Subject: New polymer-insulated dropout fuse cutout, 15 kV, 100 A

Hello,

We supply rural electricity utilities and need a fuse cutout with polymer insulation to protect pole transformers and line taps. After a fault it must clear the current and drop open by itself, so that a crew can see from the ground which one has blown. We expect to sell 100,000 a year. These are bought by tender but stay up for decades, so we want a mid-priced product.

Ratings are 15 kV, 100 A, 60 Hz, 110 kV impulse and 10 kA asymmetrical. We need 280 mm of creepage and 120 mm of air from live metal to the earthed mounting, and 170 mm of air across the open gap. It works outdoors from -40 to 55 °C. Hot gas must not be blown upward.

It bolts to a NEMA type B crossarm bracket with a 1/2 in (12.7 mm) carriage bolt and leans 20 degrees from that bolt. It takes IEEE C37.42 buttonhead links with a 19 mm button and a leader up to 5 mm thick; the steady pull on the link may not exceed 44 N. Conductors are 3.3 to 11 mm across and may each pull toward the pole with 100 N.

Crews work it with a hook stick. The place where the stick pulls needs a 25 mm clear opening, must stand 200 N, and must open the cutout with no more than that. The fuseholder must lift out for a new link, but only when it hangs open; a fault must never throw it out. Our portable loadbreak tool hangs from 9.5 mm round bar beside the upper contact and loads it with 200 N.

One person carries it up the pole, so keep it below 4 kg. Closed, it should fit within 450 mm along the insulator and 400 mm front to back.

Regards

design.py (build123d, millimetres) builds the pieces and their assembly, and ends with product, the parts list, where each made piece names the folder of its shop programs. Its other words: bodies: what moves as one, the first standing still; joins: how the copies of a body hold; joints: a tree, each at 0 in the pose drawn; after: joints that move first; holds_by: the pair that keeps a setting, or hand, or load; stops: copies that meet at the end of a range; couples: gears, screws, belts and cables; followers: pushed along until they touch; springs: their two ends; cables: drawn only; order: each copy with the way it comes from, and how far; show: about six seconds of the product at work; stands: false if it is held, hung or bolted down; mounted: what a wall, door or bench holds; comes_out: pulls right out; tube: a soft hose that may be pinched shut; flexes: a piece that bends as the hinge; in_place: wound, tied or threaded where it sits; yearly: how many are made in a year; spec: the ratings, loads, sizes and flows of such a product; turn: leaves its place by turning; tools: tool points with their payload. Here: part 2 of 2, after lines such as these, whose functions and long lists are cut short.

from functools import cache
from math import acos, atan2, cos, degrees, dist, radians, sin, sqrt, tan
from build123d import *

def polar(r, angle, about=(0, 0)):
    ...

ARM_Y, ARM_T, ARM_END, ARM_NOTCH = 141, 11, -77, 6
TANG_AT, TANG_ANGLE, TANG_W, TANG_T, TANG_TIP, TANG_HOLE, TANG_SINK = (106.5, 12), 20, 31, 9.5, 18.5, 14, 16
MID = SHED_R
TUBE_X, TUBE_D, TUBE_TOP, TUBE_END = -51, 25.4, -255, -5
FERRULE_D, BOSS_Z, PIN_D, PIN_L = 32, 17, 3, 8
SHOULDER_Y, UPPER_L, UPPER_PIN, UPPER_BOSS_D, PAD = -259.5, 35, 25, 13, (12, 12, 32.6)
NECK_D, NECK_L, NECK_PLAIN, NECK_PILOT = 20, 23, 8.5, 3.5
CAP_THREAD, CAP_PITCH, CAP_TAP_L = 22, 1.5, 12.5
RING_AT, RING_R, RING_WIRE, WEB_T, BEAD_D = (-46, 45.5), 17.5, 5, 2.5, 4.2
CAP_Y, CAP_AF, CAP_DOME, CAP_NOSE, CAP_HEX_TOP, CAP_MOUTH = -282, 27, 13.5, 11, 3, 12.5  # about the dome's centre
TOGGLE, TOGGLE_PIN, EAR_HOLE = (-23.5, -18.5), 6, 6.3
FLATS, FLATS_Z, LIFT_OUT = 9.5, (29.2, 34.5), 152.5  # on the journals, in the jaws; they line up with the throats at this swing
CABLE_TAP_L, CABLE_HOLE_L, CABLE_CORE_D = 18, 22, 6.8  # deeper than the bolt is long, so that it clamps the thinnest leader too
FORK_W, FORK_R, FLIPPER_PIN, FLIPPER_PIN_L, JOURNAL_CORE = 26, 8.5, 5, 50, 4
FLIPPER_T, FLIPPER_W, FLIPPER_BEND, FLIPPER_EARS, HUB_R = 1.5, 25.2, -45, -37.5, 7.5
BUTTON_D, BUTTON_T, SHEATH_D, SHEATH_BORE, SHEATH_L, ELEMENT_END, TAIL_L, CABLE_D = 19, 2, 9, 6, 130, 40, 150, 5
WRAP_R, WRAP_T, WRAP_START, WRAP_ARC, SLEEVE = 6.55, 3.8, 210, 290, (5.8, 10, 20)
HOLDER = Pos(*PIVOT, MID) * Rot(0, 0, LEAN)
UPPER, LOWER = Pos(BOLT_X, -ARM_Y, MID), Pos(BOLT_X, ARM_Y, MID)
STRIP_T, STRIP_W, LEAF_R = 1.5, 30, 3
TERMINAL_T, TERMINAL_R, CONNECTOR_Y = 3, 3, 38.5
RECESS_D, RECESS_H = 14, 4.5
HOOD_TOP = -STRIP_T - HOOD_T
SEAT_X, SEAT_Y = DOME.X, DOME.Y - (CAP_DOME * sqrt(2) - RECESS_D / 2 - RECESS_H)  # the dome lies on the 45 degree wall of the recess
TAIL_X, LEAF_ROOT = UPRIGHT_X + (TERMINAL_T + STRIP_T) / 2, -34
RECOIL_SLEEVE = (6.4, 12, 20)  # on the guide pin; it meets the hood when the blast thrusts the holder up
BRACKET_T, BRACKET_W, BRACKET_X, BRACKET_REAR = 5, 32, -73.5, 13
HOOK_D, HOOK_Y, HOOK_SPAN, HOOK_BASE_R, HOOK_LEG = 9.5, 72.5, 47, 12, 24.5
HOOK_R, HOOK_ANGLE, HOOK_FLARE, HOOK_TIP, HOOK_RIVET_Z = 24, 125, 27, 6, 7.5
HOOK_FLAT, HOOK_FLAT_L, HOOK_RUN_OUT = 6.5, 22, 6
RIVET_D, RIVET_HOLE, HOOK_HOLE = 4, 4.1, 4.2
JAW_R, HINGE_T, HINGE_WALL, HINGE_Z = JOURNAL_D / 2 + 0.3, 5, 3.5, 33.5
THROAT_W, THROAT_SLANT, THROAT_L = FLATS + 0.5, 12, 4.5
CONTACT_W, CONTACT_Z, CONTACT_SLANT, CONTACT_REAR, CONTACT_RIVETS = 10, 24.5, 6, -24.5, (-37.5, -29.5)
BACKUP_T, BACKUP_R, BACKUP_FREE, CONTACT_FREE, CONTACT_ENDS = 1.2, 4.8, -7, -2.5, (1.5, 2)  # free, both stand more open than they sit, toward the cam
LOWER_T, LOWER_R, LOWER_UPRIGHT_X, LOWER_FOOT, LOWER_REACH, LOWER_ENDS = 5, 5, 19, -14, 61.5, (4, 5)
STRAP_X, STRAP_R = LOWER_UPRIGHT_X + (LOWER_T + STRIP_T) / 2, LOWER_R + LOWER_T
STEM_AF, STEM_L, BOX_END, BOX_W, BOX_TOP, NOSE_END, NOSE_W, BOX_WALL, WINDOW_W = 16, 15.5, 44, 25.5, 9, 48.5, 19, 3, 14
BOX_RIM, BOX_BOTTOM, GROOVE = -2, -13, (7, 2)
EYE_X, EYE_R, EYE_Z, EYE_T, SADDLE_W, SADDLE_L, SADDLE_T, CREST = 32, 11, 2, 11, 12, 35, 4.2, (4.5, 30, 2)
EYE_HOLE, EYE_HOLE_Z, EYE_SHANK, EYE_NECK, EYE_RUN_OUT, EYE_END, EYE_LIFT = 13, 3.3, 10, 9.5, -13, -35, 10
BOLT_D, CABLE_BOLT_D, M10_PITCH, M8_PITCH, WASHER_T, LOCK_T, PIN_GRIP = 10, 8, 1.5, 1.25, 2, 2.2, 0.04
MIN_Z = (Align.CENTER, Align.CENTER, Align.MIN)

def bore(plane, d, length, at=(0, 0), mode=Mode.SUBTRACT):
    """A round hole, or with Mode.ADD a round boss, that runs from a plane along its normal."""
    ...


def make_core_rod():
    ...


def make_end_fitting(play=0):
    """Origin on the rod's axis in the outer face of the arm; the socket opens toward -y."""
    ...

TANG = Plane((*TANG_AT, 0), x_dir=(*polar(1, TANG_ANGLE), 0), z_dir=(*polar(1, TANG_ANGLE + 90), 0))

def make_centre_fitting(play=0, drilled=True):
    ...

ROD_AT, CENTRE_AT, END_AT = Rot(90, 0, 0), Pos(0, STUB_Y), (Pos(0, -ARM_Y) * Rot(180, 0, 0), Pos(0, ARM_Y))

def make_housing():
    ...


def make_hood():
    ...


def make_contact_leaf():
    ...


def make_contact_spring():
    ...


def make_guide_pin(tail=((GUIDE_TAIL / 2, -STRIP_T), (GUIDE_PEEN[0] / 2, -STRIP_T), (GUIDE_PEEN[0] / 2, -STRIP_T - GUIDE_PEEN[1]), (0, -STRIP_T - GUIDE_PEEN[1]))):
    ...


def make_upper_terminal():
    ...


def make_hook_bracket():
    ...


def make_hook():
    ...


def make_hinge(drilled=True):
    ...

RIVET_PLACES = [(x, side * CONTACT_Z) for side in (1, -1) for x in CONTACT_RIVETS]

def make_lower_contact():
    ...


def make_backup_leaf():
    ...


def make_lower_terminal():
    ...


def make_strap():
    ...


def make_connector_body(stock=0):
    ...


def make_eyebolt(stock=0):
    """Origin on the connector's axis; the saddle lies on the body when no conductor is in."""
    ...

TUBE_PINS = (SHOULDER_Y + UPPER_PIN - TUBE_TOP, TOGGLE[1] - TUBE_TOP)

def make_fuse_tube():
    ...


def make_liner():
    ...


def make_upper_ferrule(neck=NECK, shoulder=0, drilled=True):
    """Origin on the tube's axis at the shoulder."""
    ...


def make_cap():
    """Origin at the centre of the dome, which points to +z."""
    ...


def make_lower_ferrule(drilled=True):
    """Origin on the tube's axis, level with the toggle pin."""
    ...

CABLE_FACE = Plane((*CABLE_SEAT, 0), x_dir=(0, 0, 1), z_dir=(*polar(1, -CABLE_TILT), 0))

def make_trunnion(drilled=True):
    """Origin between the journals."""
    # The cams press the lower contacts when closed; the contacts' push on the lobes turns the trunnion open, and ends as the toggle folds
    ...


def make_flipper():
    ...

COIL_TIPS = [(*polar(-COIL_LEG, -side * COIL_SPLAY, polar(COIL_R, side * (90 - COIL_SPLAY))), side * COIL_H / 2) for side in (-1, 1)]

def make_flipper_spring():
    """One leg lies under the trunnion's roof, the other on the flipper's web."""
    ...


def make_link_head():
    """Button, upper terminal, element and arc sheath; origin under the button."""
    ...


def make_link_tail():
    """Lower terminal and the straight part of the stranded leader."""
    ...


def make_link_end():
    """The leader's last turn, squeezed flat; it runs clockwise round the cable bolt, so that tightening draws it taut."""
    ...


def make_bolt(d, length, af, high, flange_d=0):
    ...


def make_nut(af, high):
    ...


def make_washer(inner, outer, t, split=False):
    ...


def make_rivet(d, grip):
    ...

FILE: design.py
def make_pin(d, length, wall=0):
    # A grooved pin, or with a wall a slotted spring pin, as driven home; loose, it is 0.2 to 0.5 over its hole
    with BuildPart() as pin:
        Cylinder((d + PIN_GRIP) / 2, length, align=MIN_Z)
        chamfer(pin.edges().filter_by(GeomType.CIRCLE), 0.3)
        if wall:
            bore(Plane.XY, d - 2 * wall, length)
            with Locations((0, -d / 2)):
                Box(0.6, d, length, align=MIN_Z, mode=Mode.SUBTRACT)
    return pin.part


TO_HOOD, TO_HINGE, TO_FRONT = Rot(90, 0, 0), Rot(-90, 0, 0), Rot(0, -90, 0)  # turn a piece's z toward -y, +y and -x
CONNECTORS = (UPPER * Pos(TAIL_X + STRIP_T / 2, -CONNECTOR_Y), LOWER * Pos(STRAP_X + STRIP_T / 2, CONNECTOR_Y))
NUT_SEATS = (UPPER * Pos(0, HOOD_TOP - TERMINAL_T) * TO_HOOD, LOWER * Pos(0, HINGE_T + STRIP_T + LOWER_T) * TO_HINGE)
BOLT_SEATS = [at * Pos(-STRIP_T - t, 0) * TO_FRONT for at, t in zip(CONNECTORS, (TERMINAL_T, LOWER_T))]
HOOK_GRIP, CONTACT_GRIP = HOOK_FLAT + BRACKET_T, HINGE_T + STRIP_T + BACKUP_T
HOOK_AT = UPPER * Pos(BRACKET_X - HOOK_GRIP / 2, HOOK_Y)
LINK_AT = HOLDER * Pos(TUBE_X, SHOULDER_Y - NECK_L)

if __name__ == "__main__":
    insulator = Pos(0, 0, MID)
    frame_bolt, nut, washer = make_bolt(10, 40, 16, 6.4), make_nut(16, 8.4), make_washer(10.5, 20, WASHER_T)
    connector_bolt, lock_washer = make_bolt(10, 20, 16, 6.4), make_washer(10.2, 18.1, LOCK_T, split=True)
    body, eyebolt, contact, backup = make_connector_body(), make_eyebolt(), make_lower_contact(), make_backup_leaf()
    hook_rivet, contact_rivet, ferrule_pin = make_rivet(RIVET_D, HOOK_GRIP), make_rivet(RIVET_D, CONTACT_GRIP), make_pin(PIN_D, PIN_L)
    assembly = Compound(children=[
        insulator * make_housing(),  # Housing-1
        insulator * ROD_AT * make_core_rod(),  # Core rod-1
        insulator * CENTRE_AT * make_centre_fitting(),  # Centre fitting-1
        *[insulator * at * make_end_fitting() for at in END_AT],  # End fitting
        UPPER * make_hood(),  # Hood-1
        UPPER * make_contact_leaf(),  # Contact leaf-1
        UPPER * Pos(SEAT_X, SEAT_Y - STRIP_T) * TO_HOOD * make_contact_spring(),  # Contact spring-1
        UPPER * Pos(SEAT_X, SEAT_Y - STRIP_T - RECESS_H) * TO_HOOD * make_guide_pin(),  # Guide pin-1
        UPPER * Pos(SEAT_X, SEAT_Y - STRIP_T - RECESS_H) * TO_HOOD * make_washer(*RECOIL_SLEEVE),  # Recoil sleeve-1
        UPPER * make_upper_terminal(),  # Upper terminal-1
        UPPER * make_hook_bracket(),  # Hook bracket-1
        HOOK_AT * make_hook(),  # Loadbreak hook-1
        *[HOOK_AT * Pos(-HOOK_FLAT / 2, 0, side * HOOK_RIVET_Z) * TO_FRONT * hook_rivet for side in (1, -1)],  # Hook rivet
        LOWER * make_hinge(),  # Hinge-1
        *[LOWER * Pos(0, 0, side * CONTACT_Z) * contact for side in (1, -1)],  # Lower contact
        *[LOWER * Pos(0, 0, side * CONTACT_Z) * backup for side in (1, -1)],  # Backup leaf
        *[LOWER * Pos(x, 0, z) * TO_HOOD * contact_rivet for x, z in RIVET_PLACES],  # Contact rivet
        LOWER * make_strap(),  # Strap-1
        LOWER * make_lower_terminal(),  # Lower terminal-1
        UPPER * Pos(0, ARM_T + BRACKET_T + WASHER_T) * TO_HINGE * frame_bolt,  # Frame bolt-1
        LOWER * Pos(0, -ARM_T - WASHER_T) * TO_HOOD * Rot(0, 0, 30) * frame_bolt,  # Frame bolt-2
        UPPER * Pos(0, ARM_T + BRACKET_T) * TO_HINGE * washer,  # Washer-1
        LOWER * Pos(0, -ARM_T) * TO_HOOD * washer,  # Washer-2
        *[at * Pos(0, 0, LOCK_T) * Rot(0, 0, 30) * nut for at in NUT_SEATS],  # Frame nut
        *[at * body for at in CONNECTORS],  # Connector body
        *[at * Pos(0, 0, LOCK_T) * connector_bolt for at in BOLT_SEATS],  # Connector bolt
        *[at * Rot(0, 0, 180) * lock_washer for at in BOLT_SEATS],  # Lock washer
        *[at * Pos(EYE_X, 0) * eyebolt for at in CONNECTORS],  # Eyebolt
        *[at * Pos(EYE_X, 0, BOX_BOTTOM - LOCK_T) * lock_washer for at in CONNECTORS],  # Lock washer
        *[at * Pos(EYE_X, 0, BOX_BOTTOM - LOCK_T) * Rot(180, 0, 0) * nut for at in CONNECTORS],  # Eyebolt nut
        *[at * lock_washer for at in NUT_SEATS],  # Lock washer
        HOLDER * Pos(TUBE_X, TUBE_TOP) * make_fuse_tube(),  # Fuse tube-1
        HOLDER * Pos(TUBE_X, TUBE_TOP) * make_liner(),  # Liner-1
        HOLDER * Pos(TUBE_X, SHOULDER_Y) * make_upper_ferrule(),  # Upper ferrule-1
        HOLDER * Pos(TUBE_X, CAP_Y) * TO_HOOD * Rot(0, 0, 15) * make_cap(),  # Cap-1
        HOLDER * Pos(TUBE_X, TOGGLE[1]) * make_lower_ferrule(),  # Lower ferrule-1
        *[HOLDER * Pos(TUBE_X, TUBE_TOP + y, z) * ferrule_pin for y in TUBE_PINS for z in (BOSS_Z - PIN_L, -BOSS_Z)],  # Ferrule pin
        HOLDER * Pos(*TOGGLE, -FERRULE_D / 2) * make_pin(TOGGLE_PIN, FERRULE_D, 1.2),  # Toggle pin-1
        HOLDER * make_trunnion(),  # Trunnion-1
        HOLDER * make_flipper(),  # Flipper-1
        HOLDER * make_flipper_spring(),  # Flipper spring-1
        HOLDER * Pos(0, 0, -FLIPPER_PIN_L / 2) * make_pin(FLIPPER_PIN, FLIPPER_PIN_L, 1),  # Flipper pin-1
        HOLDER * CABLE_FACE.offset(WRAP_T).location * make_bolt(8, 16, 13, 8.1, 18),  # Cable bolt-1
        LINK_AT * make_link_head(),  # Link head-1
        LINK_AT * make_link_tail(),  # Link tail-1
        HOLDER * CABLE_FACE.location * Rot(0, 0, WRAP_START - WRAP_ARC) * make_link_end(),  # Link end-1
        HOLDER * Pos(0, 0, -SLEEVE[2] / 2) * make_washer(*SLEEVE),  # Spring sleeve-1
    ])


def point(frame, *xyz):
    return list((frame * Pos(*xyz)).position)


def way(frame, *xyz):
    return list((frame * Pos(*xyz)).position - frame.position)


def made(folder, material, finish, **more):
    return {"folder": folder, "material": material, "finish": finish, **more}


def thread(male, d, pitch, start, end):
    return [{"male": male, "d": d, "pitch": pitch, "from": start, "to": end}]


def copies(name, count):
    return [f"{name}-{k + 1}" for k in range(count)]


def put(what, toward, travel):
    return {"put": what if isinstance(what, list) else [what], "from": toward, "travel": travel}


SWING, FOLD, FLIP, PULL_OUT = 174.4, 28.5, 90, 72
LEAF_FLEX, LEAF_DROP, LEAF_LIFT = LEAF_ROOT + 1.5, -3.85, 3.8
UP, DOWN, FRONT, REAR, NEAR, FAR = [0, -1, 0], [0, 1, 0], [-1, 0, 0], [1, 0, 0], [0, 0, 1], [0, 0, -1]
TUBE_UP, TUBE_DOWN = way(HOLDER, *UP), way(HOLDER, *DOWN)
TANG_HOLE_AT, CABLE_BOLT = Pos(0, 0, MID) * CENTRE_AT * TANG.location, HOLDER * CABLE_FACE.offset(WRAP_T / 2).location
NUT_TURN, NUT_OFF = 360 * EYE_LIFT / M10_PITCH, 360 * (BOX_BOTTOM - EYE_END) / M10_PITCH
ENDS = ((1, "upper"), (2, "lower"))
BRONZE, GOLDEN, LINK = "bronze CuAl10", "#d0a040 bronze", "expulsion fuse link 15 kV 100 A type K, buttonhead"

product = {
    "name": "Polymer distribution fuse cutout, outdoor, 15 kV 100 A",
    "yearly": 100000,
    "pieces": {
        "Housing": made("housing", "silicone HTV", "#cdb79f plastic"),
        "Core rod": made("core_rod", "pultruded GRP", "#c9c79a plastic"),
        "Centre fitting": made("centre_fitting", "cast steel", "zinc steel", set=True),
        "End fitting": made("end_fitting", "cast steel", "zinc steel", set=True),
        "Hood": made("hood", "mild steel S235", "zinc steel"),
        "Contact leaf": made("contact_leaf", "copper CuCr1Zr", "copper"),
        "Contact spring": made("contact_spring", "stainless steel 304", "stainless steel"),
        "Guide pin": made("guide_pin", "stainless steel 304", "stainless steel", set=True),
        "Upper terminal": made("upper_terminal", "mild steel S235", "zinc steel"),
        "Hook bracket": made("hook_bracket", "structural steel S355", "zinc steel"),
        "Loadbreak hook": made("hook", "structural steel S355", "zinc steel"),
        "Hinge": made("hinge", BRONZE, GOLDEN),
        "Lower contact": made("lower_contact", "copper CuCr1Zr", "silver"),
        "Backup leaf": made("backup_leaf", "stainless spring steel 301", "stainless steel"),
        "Strap": made("strap", "copper ETP", "copper"),
        "Lower terminal": made("lower_terminal", "mild steel S235", "zinc steel"),
        "Connector body": made("connector_body", BRONZE, "tin", threads=thread(False, BOLT_D, M10_PITCH, [0, 0, 0], [STEM_L + BOX_WALL, 0, 0])),
        "Eyebolt": made("eyebolt", BRONZE, "tin", threads=thread(True, EYE_SHANK, M10_PITCH, [0, 0, EYE_RUN_OUT], [0, 0, EYE_END])),
        "Fuse tube": made("fuse_tube", "filament-wound GRP", "#b39b86 paint"),
        # The liner is polyester fibre in cycloaliphatic epoxy, which gives off the gas that quenches the arc
        "Liner": made("liner", "insulation winding", "#d8d2c0 plastic"),
        "Upper ferrule": made("upper_ferrule", BRONZE, GOLDEN, threads=thread(True, CAP_THREAD, CAP_PITCH, [0, NECK_PILOT - NECK_L, 0], [0, -NECK_PLAIN, 0])),
        "Cap": made("cap", "copper ETP", "copper", threads=thread(False, CAP_THREAD, CAP_PITCH, [0, 0, -CAP_MOUTH], [0, 0, CAP_TAP_L - CAP_MOUTH])),
        "Lower ferrule": made("lower_ferrule", BRONZE, GOLDEN),
        "Trunnion": made("trunnion", BRONZE, GOLDEN),
        "Flipper": made("flipper", "stainless steel 304", "stainless steel"),
        "Flipper spring": made("flipper_spring", "stainless spring steel 301", "stainless steel"),
        # Head, tail, end and the cable between them are one bought link
        "Link head": {"bought": LINK, "material": "copper", "finish": "tin", "grams": 18},
        "Link tail": {"bought": LINK, "material": "copper", "finish": "tin", "grams": 26},
        "Link end": {"bought": "stranded leader of the fuse link, its end wrapped round the bolt", "material": "copper", "finish": "tin", "grams": 5.5},
        "Spring sleeve": {"bought": "round spacer, bore 5.8, outside 10, 20 long, stainless", "material": "stainless steel 304", "finish": "stainless steel", "grams": 8.2},
        "Recoil sleeve": {"bought": "round spacer M6 x 20, bore 6.4, outside 12, stainless", "material": "stainless steel 304", "finish": "stainless steel", "grams": 12.8},
        # Frame bolts, their washers and nuts are class 8.8 hardware, hot-dip galvanised
        "Frame bolt": {"bought": "ISO4017 M10x40", "finish": "zinc steel"},
        "Washer": {"bought": "ISO7089 M10", "finish": "zinc steel"},
        "Frame nut": {"bought": "ISO4032 M10", "finish": "zinc steel"},
        "Connector bolt": {"bought": "ISO4017 M10x20", "material": "bronze", "finish": "bronze"},
        "Lock washer": {"bought": "spring lock washer M10, DIN 127 B, 10.2 x 18.1 x 2.2, stainless", "material": "stainless steel 304", "finish": "stainless steel", "grams": 2.6},
        "Eyebolt nut": {"bought": "ISO4032 M10", "material": "stainless steel 304", "finish": "stainless steel"},
        "Cable bolt": {"bought": "hex flange bolt M8 x 16, silicon bronze, DIN 6921", "material": "bronze", "finish": "bronze", "grams": 14,
                       "threads": thread(True, CABLE_BOLT_D, M8_PITCH, [0, 0, 0], [0, 0, -16])},
        "Hook rivet": {"bought": f"RIVET {RIVET_D}x{HOOK_GRIP:g}", "finish": "zinc steel"},
        "Contact rivet": {"bought": f"RIVET {RIVET_D}x{CONTACT_GRIP:g}", "material": "copper", "finish": "copper"},
        "Ferrule pin": {"bought": "grooved pin ISO 8740 3 x 8, stainless", "material": "stainless steel 304", "finish": "stainless steel", "grams": 0.45},
        "Toggle pin": {"bought": "slotted spring pin ISO 8752 6 x 32, stainless", "material": "stainless spring steel 301", "finish": "stainless steel", "grams": 4.4},
        "Flipper pin": {"bought": "slotted spring pin ISO 8752 5 x 50, stainless", "material": "stainless spring steel 301", "finish": "stainless steel", "grams": 4.7},
    },
    "bodies": {
        "frame": ["Housing-1"],
        "trunnion": ["Trunnion-1", "Toggle pin-1", "Flipper pin-1", "Flipper spring-1", "Spring sleeve-1", "Link end-1"],
        "tube": ["Fuse tube-1", "Liner-1", "Upper ferrule-1", "Lower ferrule-1", "Link head-1", *copies("Ferrule pin", 4)],
        "top contact": ["Contact leaf-1", "Guide pin-1", "Recoil sleeve-1"],
        "flipper": ["Flipper-1"],
        "link tail": ["Link tail-1"],
        "cap": ["Cap-1"],
        "cable bolt": ["Cable bolt-1"],
        **{f"{end} eye": [f"Eyebolt-{k}"] for k, end in ENDS},
        **{f"{end} nut": [f"Eyebolt nut-{k}"] for k, end in ENDS},
    },
    "joins": [
        *[[fitting, "Core rod-1", "crimp"] for fitting in ("Centre fitting-1", *copies("End fitting", 2))],
        *[["Housing-1", insert, "overmould"] for insert in ("Core rod-1", "Centre fitting-1", *copies("End fitting", 2))],
        ["Guide pin-1", "Contact leaf-1", "stake"],
        *[[piece, "Fuse tube-1", "glue"] for piece in ("Liner-1", "Upper ferrule-1", "Lower ferrule-1")],
        *[[pin, "Upper ferrule-1" if k < 2 else "Lower ferrule-1", "press"] for k, pin in enumerate(copies("Ferrule pin", 4))],
        ["Toggle pin-1", "Trunnion-1", "press"],  # held over its whole middle; the ears turn on its short ends
        ["Flipper pin-1", "Trunnion-1", "press"],
    ],
    "joints": [
        # Only when it hangs open, blown or not, do the journals' flats let the holder lift out of the jaws
        {"name": "swing", "type": "hinge", "on": "frame", "moves": "trunnion", "at": point(HOLDER, 0, 0, 0), "axis": FAR, "range": [0, SWING],
         "holds_by": ["Contact leaf-1", "Cap-1"]},
        # In a drop-out the toggle folds while the trunnion turns, the cap still under the hood
        {"name": "toggle", "type": "hinge", "on": "trunnion", "moves": "tube", "at": point(HOLDER, *TOGGLE, 0), "axis": NEAR, "range": [0, FOLD],
         "after": {"flip": FLIP, "swing": 60}, "holds_by": ["Flipper-1", "Lower ferrule-1"]},
        {"name": "flip", "type": "hinge", "on": "trunnion", "moves": "flipper", "at": point(HOLDER, 0, 0, 0), "axis": FAR, "range": [0, FLIP]},
        # The element holds the tail, and through the cable the flipper, until a fault melts it; past the flipper's draw the tail is blown or falls out, and never slides back
        {"name": "melt", "type": "slide", "on": "tube", "moves": "link tail", "at": point(LINK_AT, 0, ELEMENT_END, 0), "axis": TUBE_DOWN, "range": [0, PULL_OUT],
         "comes_out": True, "holds_by": ["Link tail-1", "Link head-1"]},
        {"name": "cap", "type": "screw", "on": "tube", "moves": "cap", "at": point(LINK_AT, 0, 0, 0), "axis": TUBE_UP, "pitch": CAP_PITCH,
         "range": [0, 360 * CAP_TAP_L / CAP_PITCH], "after": {"swing": 90}, "comes_out": True, "holds_by": ["Cap-1", "Link head-1"]},
        {"name": "cable bolt", "type": "screw", "on": "trunnion", "moves": "cable bolt", "at": point(CABLE_BOLT, 0, 0, 0), "axis": way(CABLE_BOLT, *NEAR), "pitch": M8_PITCH,
         "range": [0, 360 * CABLE_TAP_L / M8_PITCH], "after": {"swing": 90}, "comes_out": True, "holds_by": ["Cable bolt-1", "Link end-1"]},
        {"name": "leaf", "type": "hinge", "on": "frame", "moves": "top contact", "at": point(UPPER, LEAF_FLEX, -STRIP_T / 2, 0), "axis": NEAR,
         "range": [LEAF_DROP, LEAF_LIFT], "flexes": "Contact leaf-1"},
        # With its nut run back the eye is loose; the nut then draws it down on the conductor and holds it there
        *[{"name": f"{end} clamp", "type": "slide", "on": "frame", "moves": f"{end} eye", "at": point(CONNECTORS[k - 1], EYE_X, 0, BOX_BOTTOM), "axis": NEAR,
           "range": [0, EYE_LIFT], "after": {f"{end} screw": NUT_TURN}, "holds_by": "hand"} for k, end in ENDS],
        *[{"name": f"{end} screw", "type": "screw", "on": f"{end} eye", "moves": f"{end} nut", "at": point(CONNECTORS[k - 1], EYE_X, 0, BOX_BOTTOM), "axis": FAR,
           "pitch": M10_PITCH, "range": [0, NUT_OFF], "comes_out": True, "holds_by": [f"Eyebolt nut-{k}", f"Lock washer-{k + 2}"]} for k, end in ENDS],
    ],
    "followers": [{"joint": "leaf", "between": ["Contact leaf-1", "Cap-1"], "toward": -1}],
    "couples": [{"follows": "melt", "drive": "flip", "ratio": PULL_OUT / FLIP, "cable": True}],
    "stops": [
        {"joint": "swing", "at": SWING, "between": ["Lower ferrule-1", "Lower terminal-1"]},
        {"joint": "toggle", "at": 0, "between": ["Lower ferrule-1", "Trunnion-1"]},
        {"joint": "toggle", "at": FOLD, "between": ["Lower ferrule-1", "Trunnion-1"]},
        {"joint": "flip", "at": 0, "between": ["Flipper-1", "Lower ferrule-1"]},
        {"joint": "flip", "at": FLIP, "between": ["Flipper-1", "Trunnion-1"]},
        {"joint": "leaf", "at": LEAF_DROP, "between": ["Guide pin-1", "Hood-1"]},
        {"joint": "leaf", "at": LEAF_LIFT, "between": ["Recoil sleeve-1", "Hood-1"]},
        *[{"joint": f"{end} clamp", "at": 0, "between": [f"Eyebolt-{k}", f"Connector body-{k}"]} for k, end in ENDS],
        *[{"joint": f"{end} clamp", "at": EYE_LIFT, "between": [f"Eyebolt nut-{k}", f"Lock washer-{k + 2}"]} for k, end in ENDS],
    ],
    "springs": [
        {"copy": "Contact spring-1", "from": ["frame", point(UPPER, SEAT_X, -STRIP_T, 0)], "to": ["top contact", point(UPPER, SEAT_X, SEAT_Y - STRIP_T, 0)]},
        {"copy": "Flipper spring-1", "from": ["trunnion", point(HOLDER, *COIL_TIPS[0])], "to": ["flipper", point(HOLDER, *COIL_TIPS[1])]},
    ],
    "cables": [{"d": CABLE_D, "finish": "tin", "through": [
        ["link tail", point(LINK_AT, 0, ELEMENT_END + TAIL_L, 0), TUBE_DOWN],
        ["tube", point(HOLDER, TUBE_X, TUBE_END, 0), TUBE_DOWN],
        ["flipper", point(HOLDER, TUBE_X + 0.8, 6, 0), way(HOLDER, 0.5, 1, 0)],
        ["flipper", point(HOLDER, FLIPPER_BEND + 3, FORK_R + FLIPPER_T + CABLE_D / 2, 0), way(HOLDER, *REAR)],
        ["flipper", point(HOLDER, FORK_R - 1, FORK_R + FLIPPER_T + CABLE_D / 2, 0), way(HOLDER, *REAR)],
        ["trunnion", point(HOLDER, 17, -FORK_R, 0), TUBE_UP],
        ["trunnion", point(HOLDER, 17, -26, -2), TUBE_UP],
        ["trunnion", point(CABLE_BOLT, *polar(WRAP_R, WRAP_START), 0), way(CABLE_BOLT, *polar(1, WRAP_START - 90), 0)]]}],
    "order": [
        {"put": ["Core rod-1"]},
        put("Centre fitting-1", UP, 170), put("End fitting-1", UP, 40), put("End fitting-2", DOWN, 40),
        {"put": ["Housing-1"], "in_place": "poured"},  # injected round the core in a hot mould
        {"group": "hooks", "steps": [{"put": ["Hook bracket-1"]}, put("Loadbreak hook-1", FRONT, 20), put(copies("Hook rivet", 2), FRONT, 20)]},
        put("@hooks", FRONT, 60), put("Washer-1", DOWN, 30), put("Frame bolt-1", DOWN, 45),
        {"group": "hinge", "steps": [{"put": ["Hinge-1"]}, put(copies("Lower contact", 2), DOWN, 60), put(copies("Backup leaf", 2), DOWN, 60), put(copies("Contact rivet", 4), UP, 15)]},
        put("@hinge", DOWN, 20), put("Strap-1", DOWN, 30), put("Lower terminal-1", DOWN, 60),
        put("Washer-2", UP, 10), put("Frame bolt-2", UP, 45), put("Lock washer-6", DOWN, 20), put("Frame nut-2", DOWN, 20),
        {"group": "fuseholder", "steps": [
            {"put": ["Liner-1"]}, put("Fuse tube-1", TUBE_UP, 255), put("Upper ferrule-1", TUBE_UP, 40), put("Lower ferrule-1", TUBE_DOWN, 50),
            put(["Ferrule pin-1", "Ferrule pin-3"], NEAR, 12), put(["Ferrule pin-2", "Ferrule pin-4"], FAR, 12),
            put("Trunnion-1", way(HOLDER, *REAR), 30), put("Toggle pin-1", NEAR, 40),
            {"group": "ejector", "steps": [{"put": ["Flipper spring-1"]}, put("Spring sleeve-1", NEAR, 20), put("Flipper-1", TUBE_DOWN, 25)]},
            put("@ejector", TUBE_DOWN, 30), put("Flipper pin-1", NEAR, 60),
            put(["Link head-1", "Link tail-1"], TUBE_UP, 200), put("Cap-1", TUBE_UP, 20), put("Link end-1", way(CABLE_BOLT, 0, 0, 1), 10), put("Cable bolt-1", way(CABLE_BOLT, 0, 0, 1), 20)]},
        {"put": ["@fuseholder"], "turn": {"at": point(HOLDER, 0, 0, 0), "axis": FAR, "angle": LIFT_OUT}, "path": [[*polar(8, THROAT_SLANT - 90), 0], [0, -30, 0], [-42, 0, 0]]},
        {"group": "top contact", "steps": [{"put": ["Contact leaf-1"]}, put("Recoil sleeve-1", UP, 20), put("Contact spring-1", UP, 40), put("Hood-1", UP, 60), put("Guide pin-1", UP, 45)]},
        put("@top contact", UP, 60), put("Upper terminal-1", UP, 60), put("Lock washer-5", UP, 20), put("Frame nut-1", UP, 20),
        put(copies("Connector body", 2), REAR, 30), put(copies("Lock washer", 2), FRONT, 10), put(copies("Connector bolt", 2), FRONT, 25),
        put(copies("Eyebolt", 2), NEAR, 50), put(["Lock washer-3", "Lock washer-4"], FAR, 25), put(copies("Eyebolt nut", 2), FAR, 25),
    ],
    "show": [
        {"move": {"swing": 70}, "seconds": 1.2},
        {"move": {"swing": 0}, "seconds": 1.4},
        {"move": {"flip": FLIP}, "seconds": 0.8},
        {"move": {"swing": FOLD - 1, "toggle": FOLD}, "seconds": 1},
        {"move": {"swing": 160}, "seconds": 1.6},
    ],
    "stands": False,
    "mounted": ["Centre fitting-1"],
    "spec": {
        "volts": 15000, "amps": 100, "hz": 60, "ka": 10, "bil_kv": 110, "watts_lost": 15, "cooling": "natural air", "use": "outdoor", "celsius": [-40, 55], "grams": 3600,
        "mates": [
            ["Centre fitting-1", "NEMA type B crossarm bracket with 1/2 in carriage bolt", point(TANG_HOLE_AT, 0, 0, TANG_T), way(TANG_HOLE_AT, *NEAR)],
            ["Upper ferrule-1", "IEEE C37.42 buttonhead link", point(LINK_AT, 0, 0, 0), TUBE_UP],
            *[[f"Connector body-{k}", "conductor 3.3 to 11", point(CONNECTORS[k - 1], EYE_X, 0, BOX_TOP), NEAR] for k, _ in ENDS]],
        # A hook stick pulls the holder open by its ring, and lifts it out of the jaws by the trunnion's eye
        "swap": {"pull": UP, "grip": "Trunnion-1", "release": "swing", "live": True, "tools": True},
        "loads": [{"on": "Upper ferrule-1", "newtons": 200, "way": way(HOLDER, *FRONT), "at": point(HOLDER, TUBE_X + RING_AT[0] - RING_R, SHOULDER_Y + RING_AT[1], 0)},
                  {"on": "Loadbreak hook-1", "newtons": 200, "way": DOWN, "at": point(HOOK_AT, -HOOK_BASE_R - HOOK_LEG, 0, HOOK_SPAN / 2)},
                  *[{"on": f"Connector body-{k}", "newtons": 100, "way": REAR} for k, _ in ENDS]],
    },
}
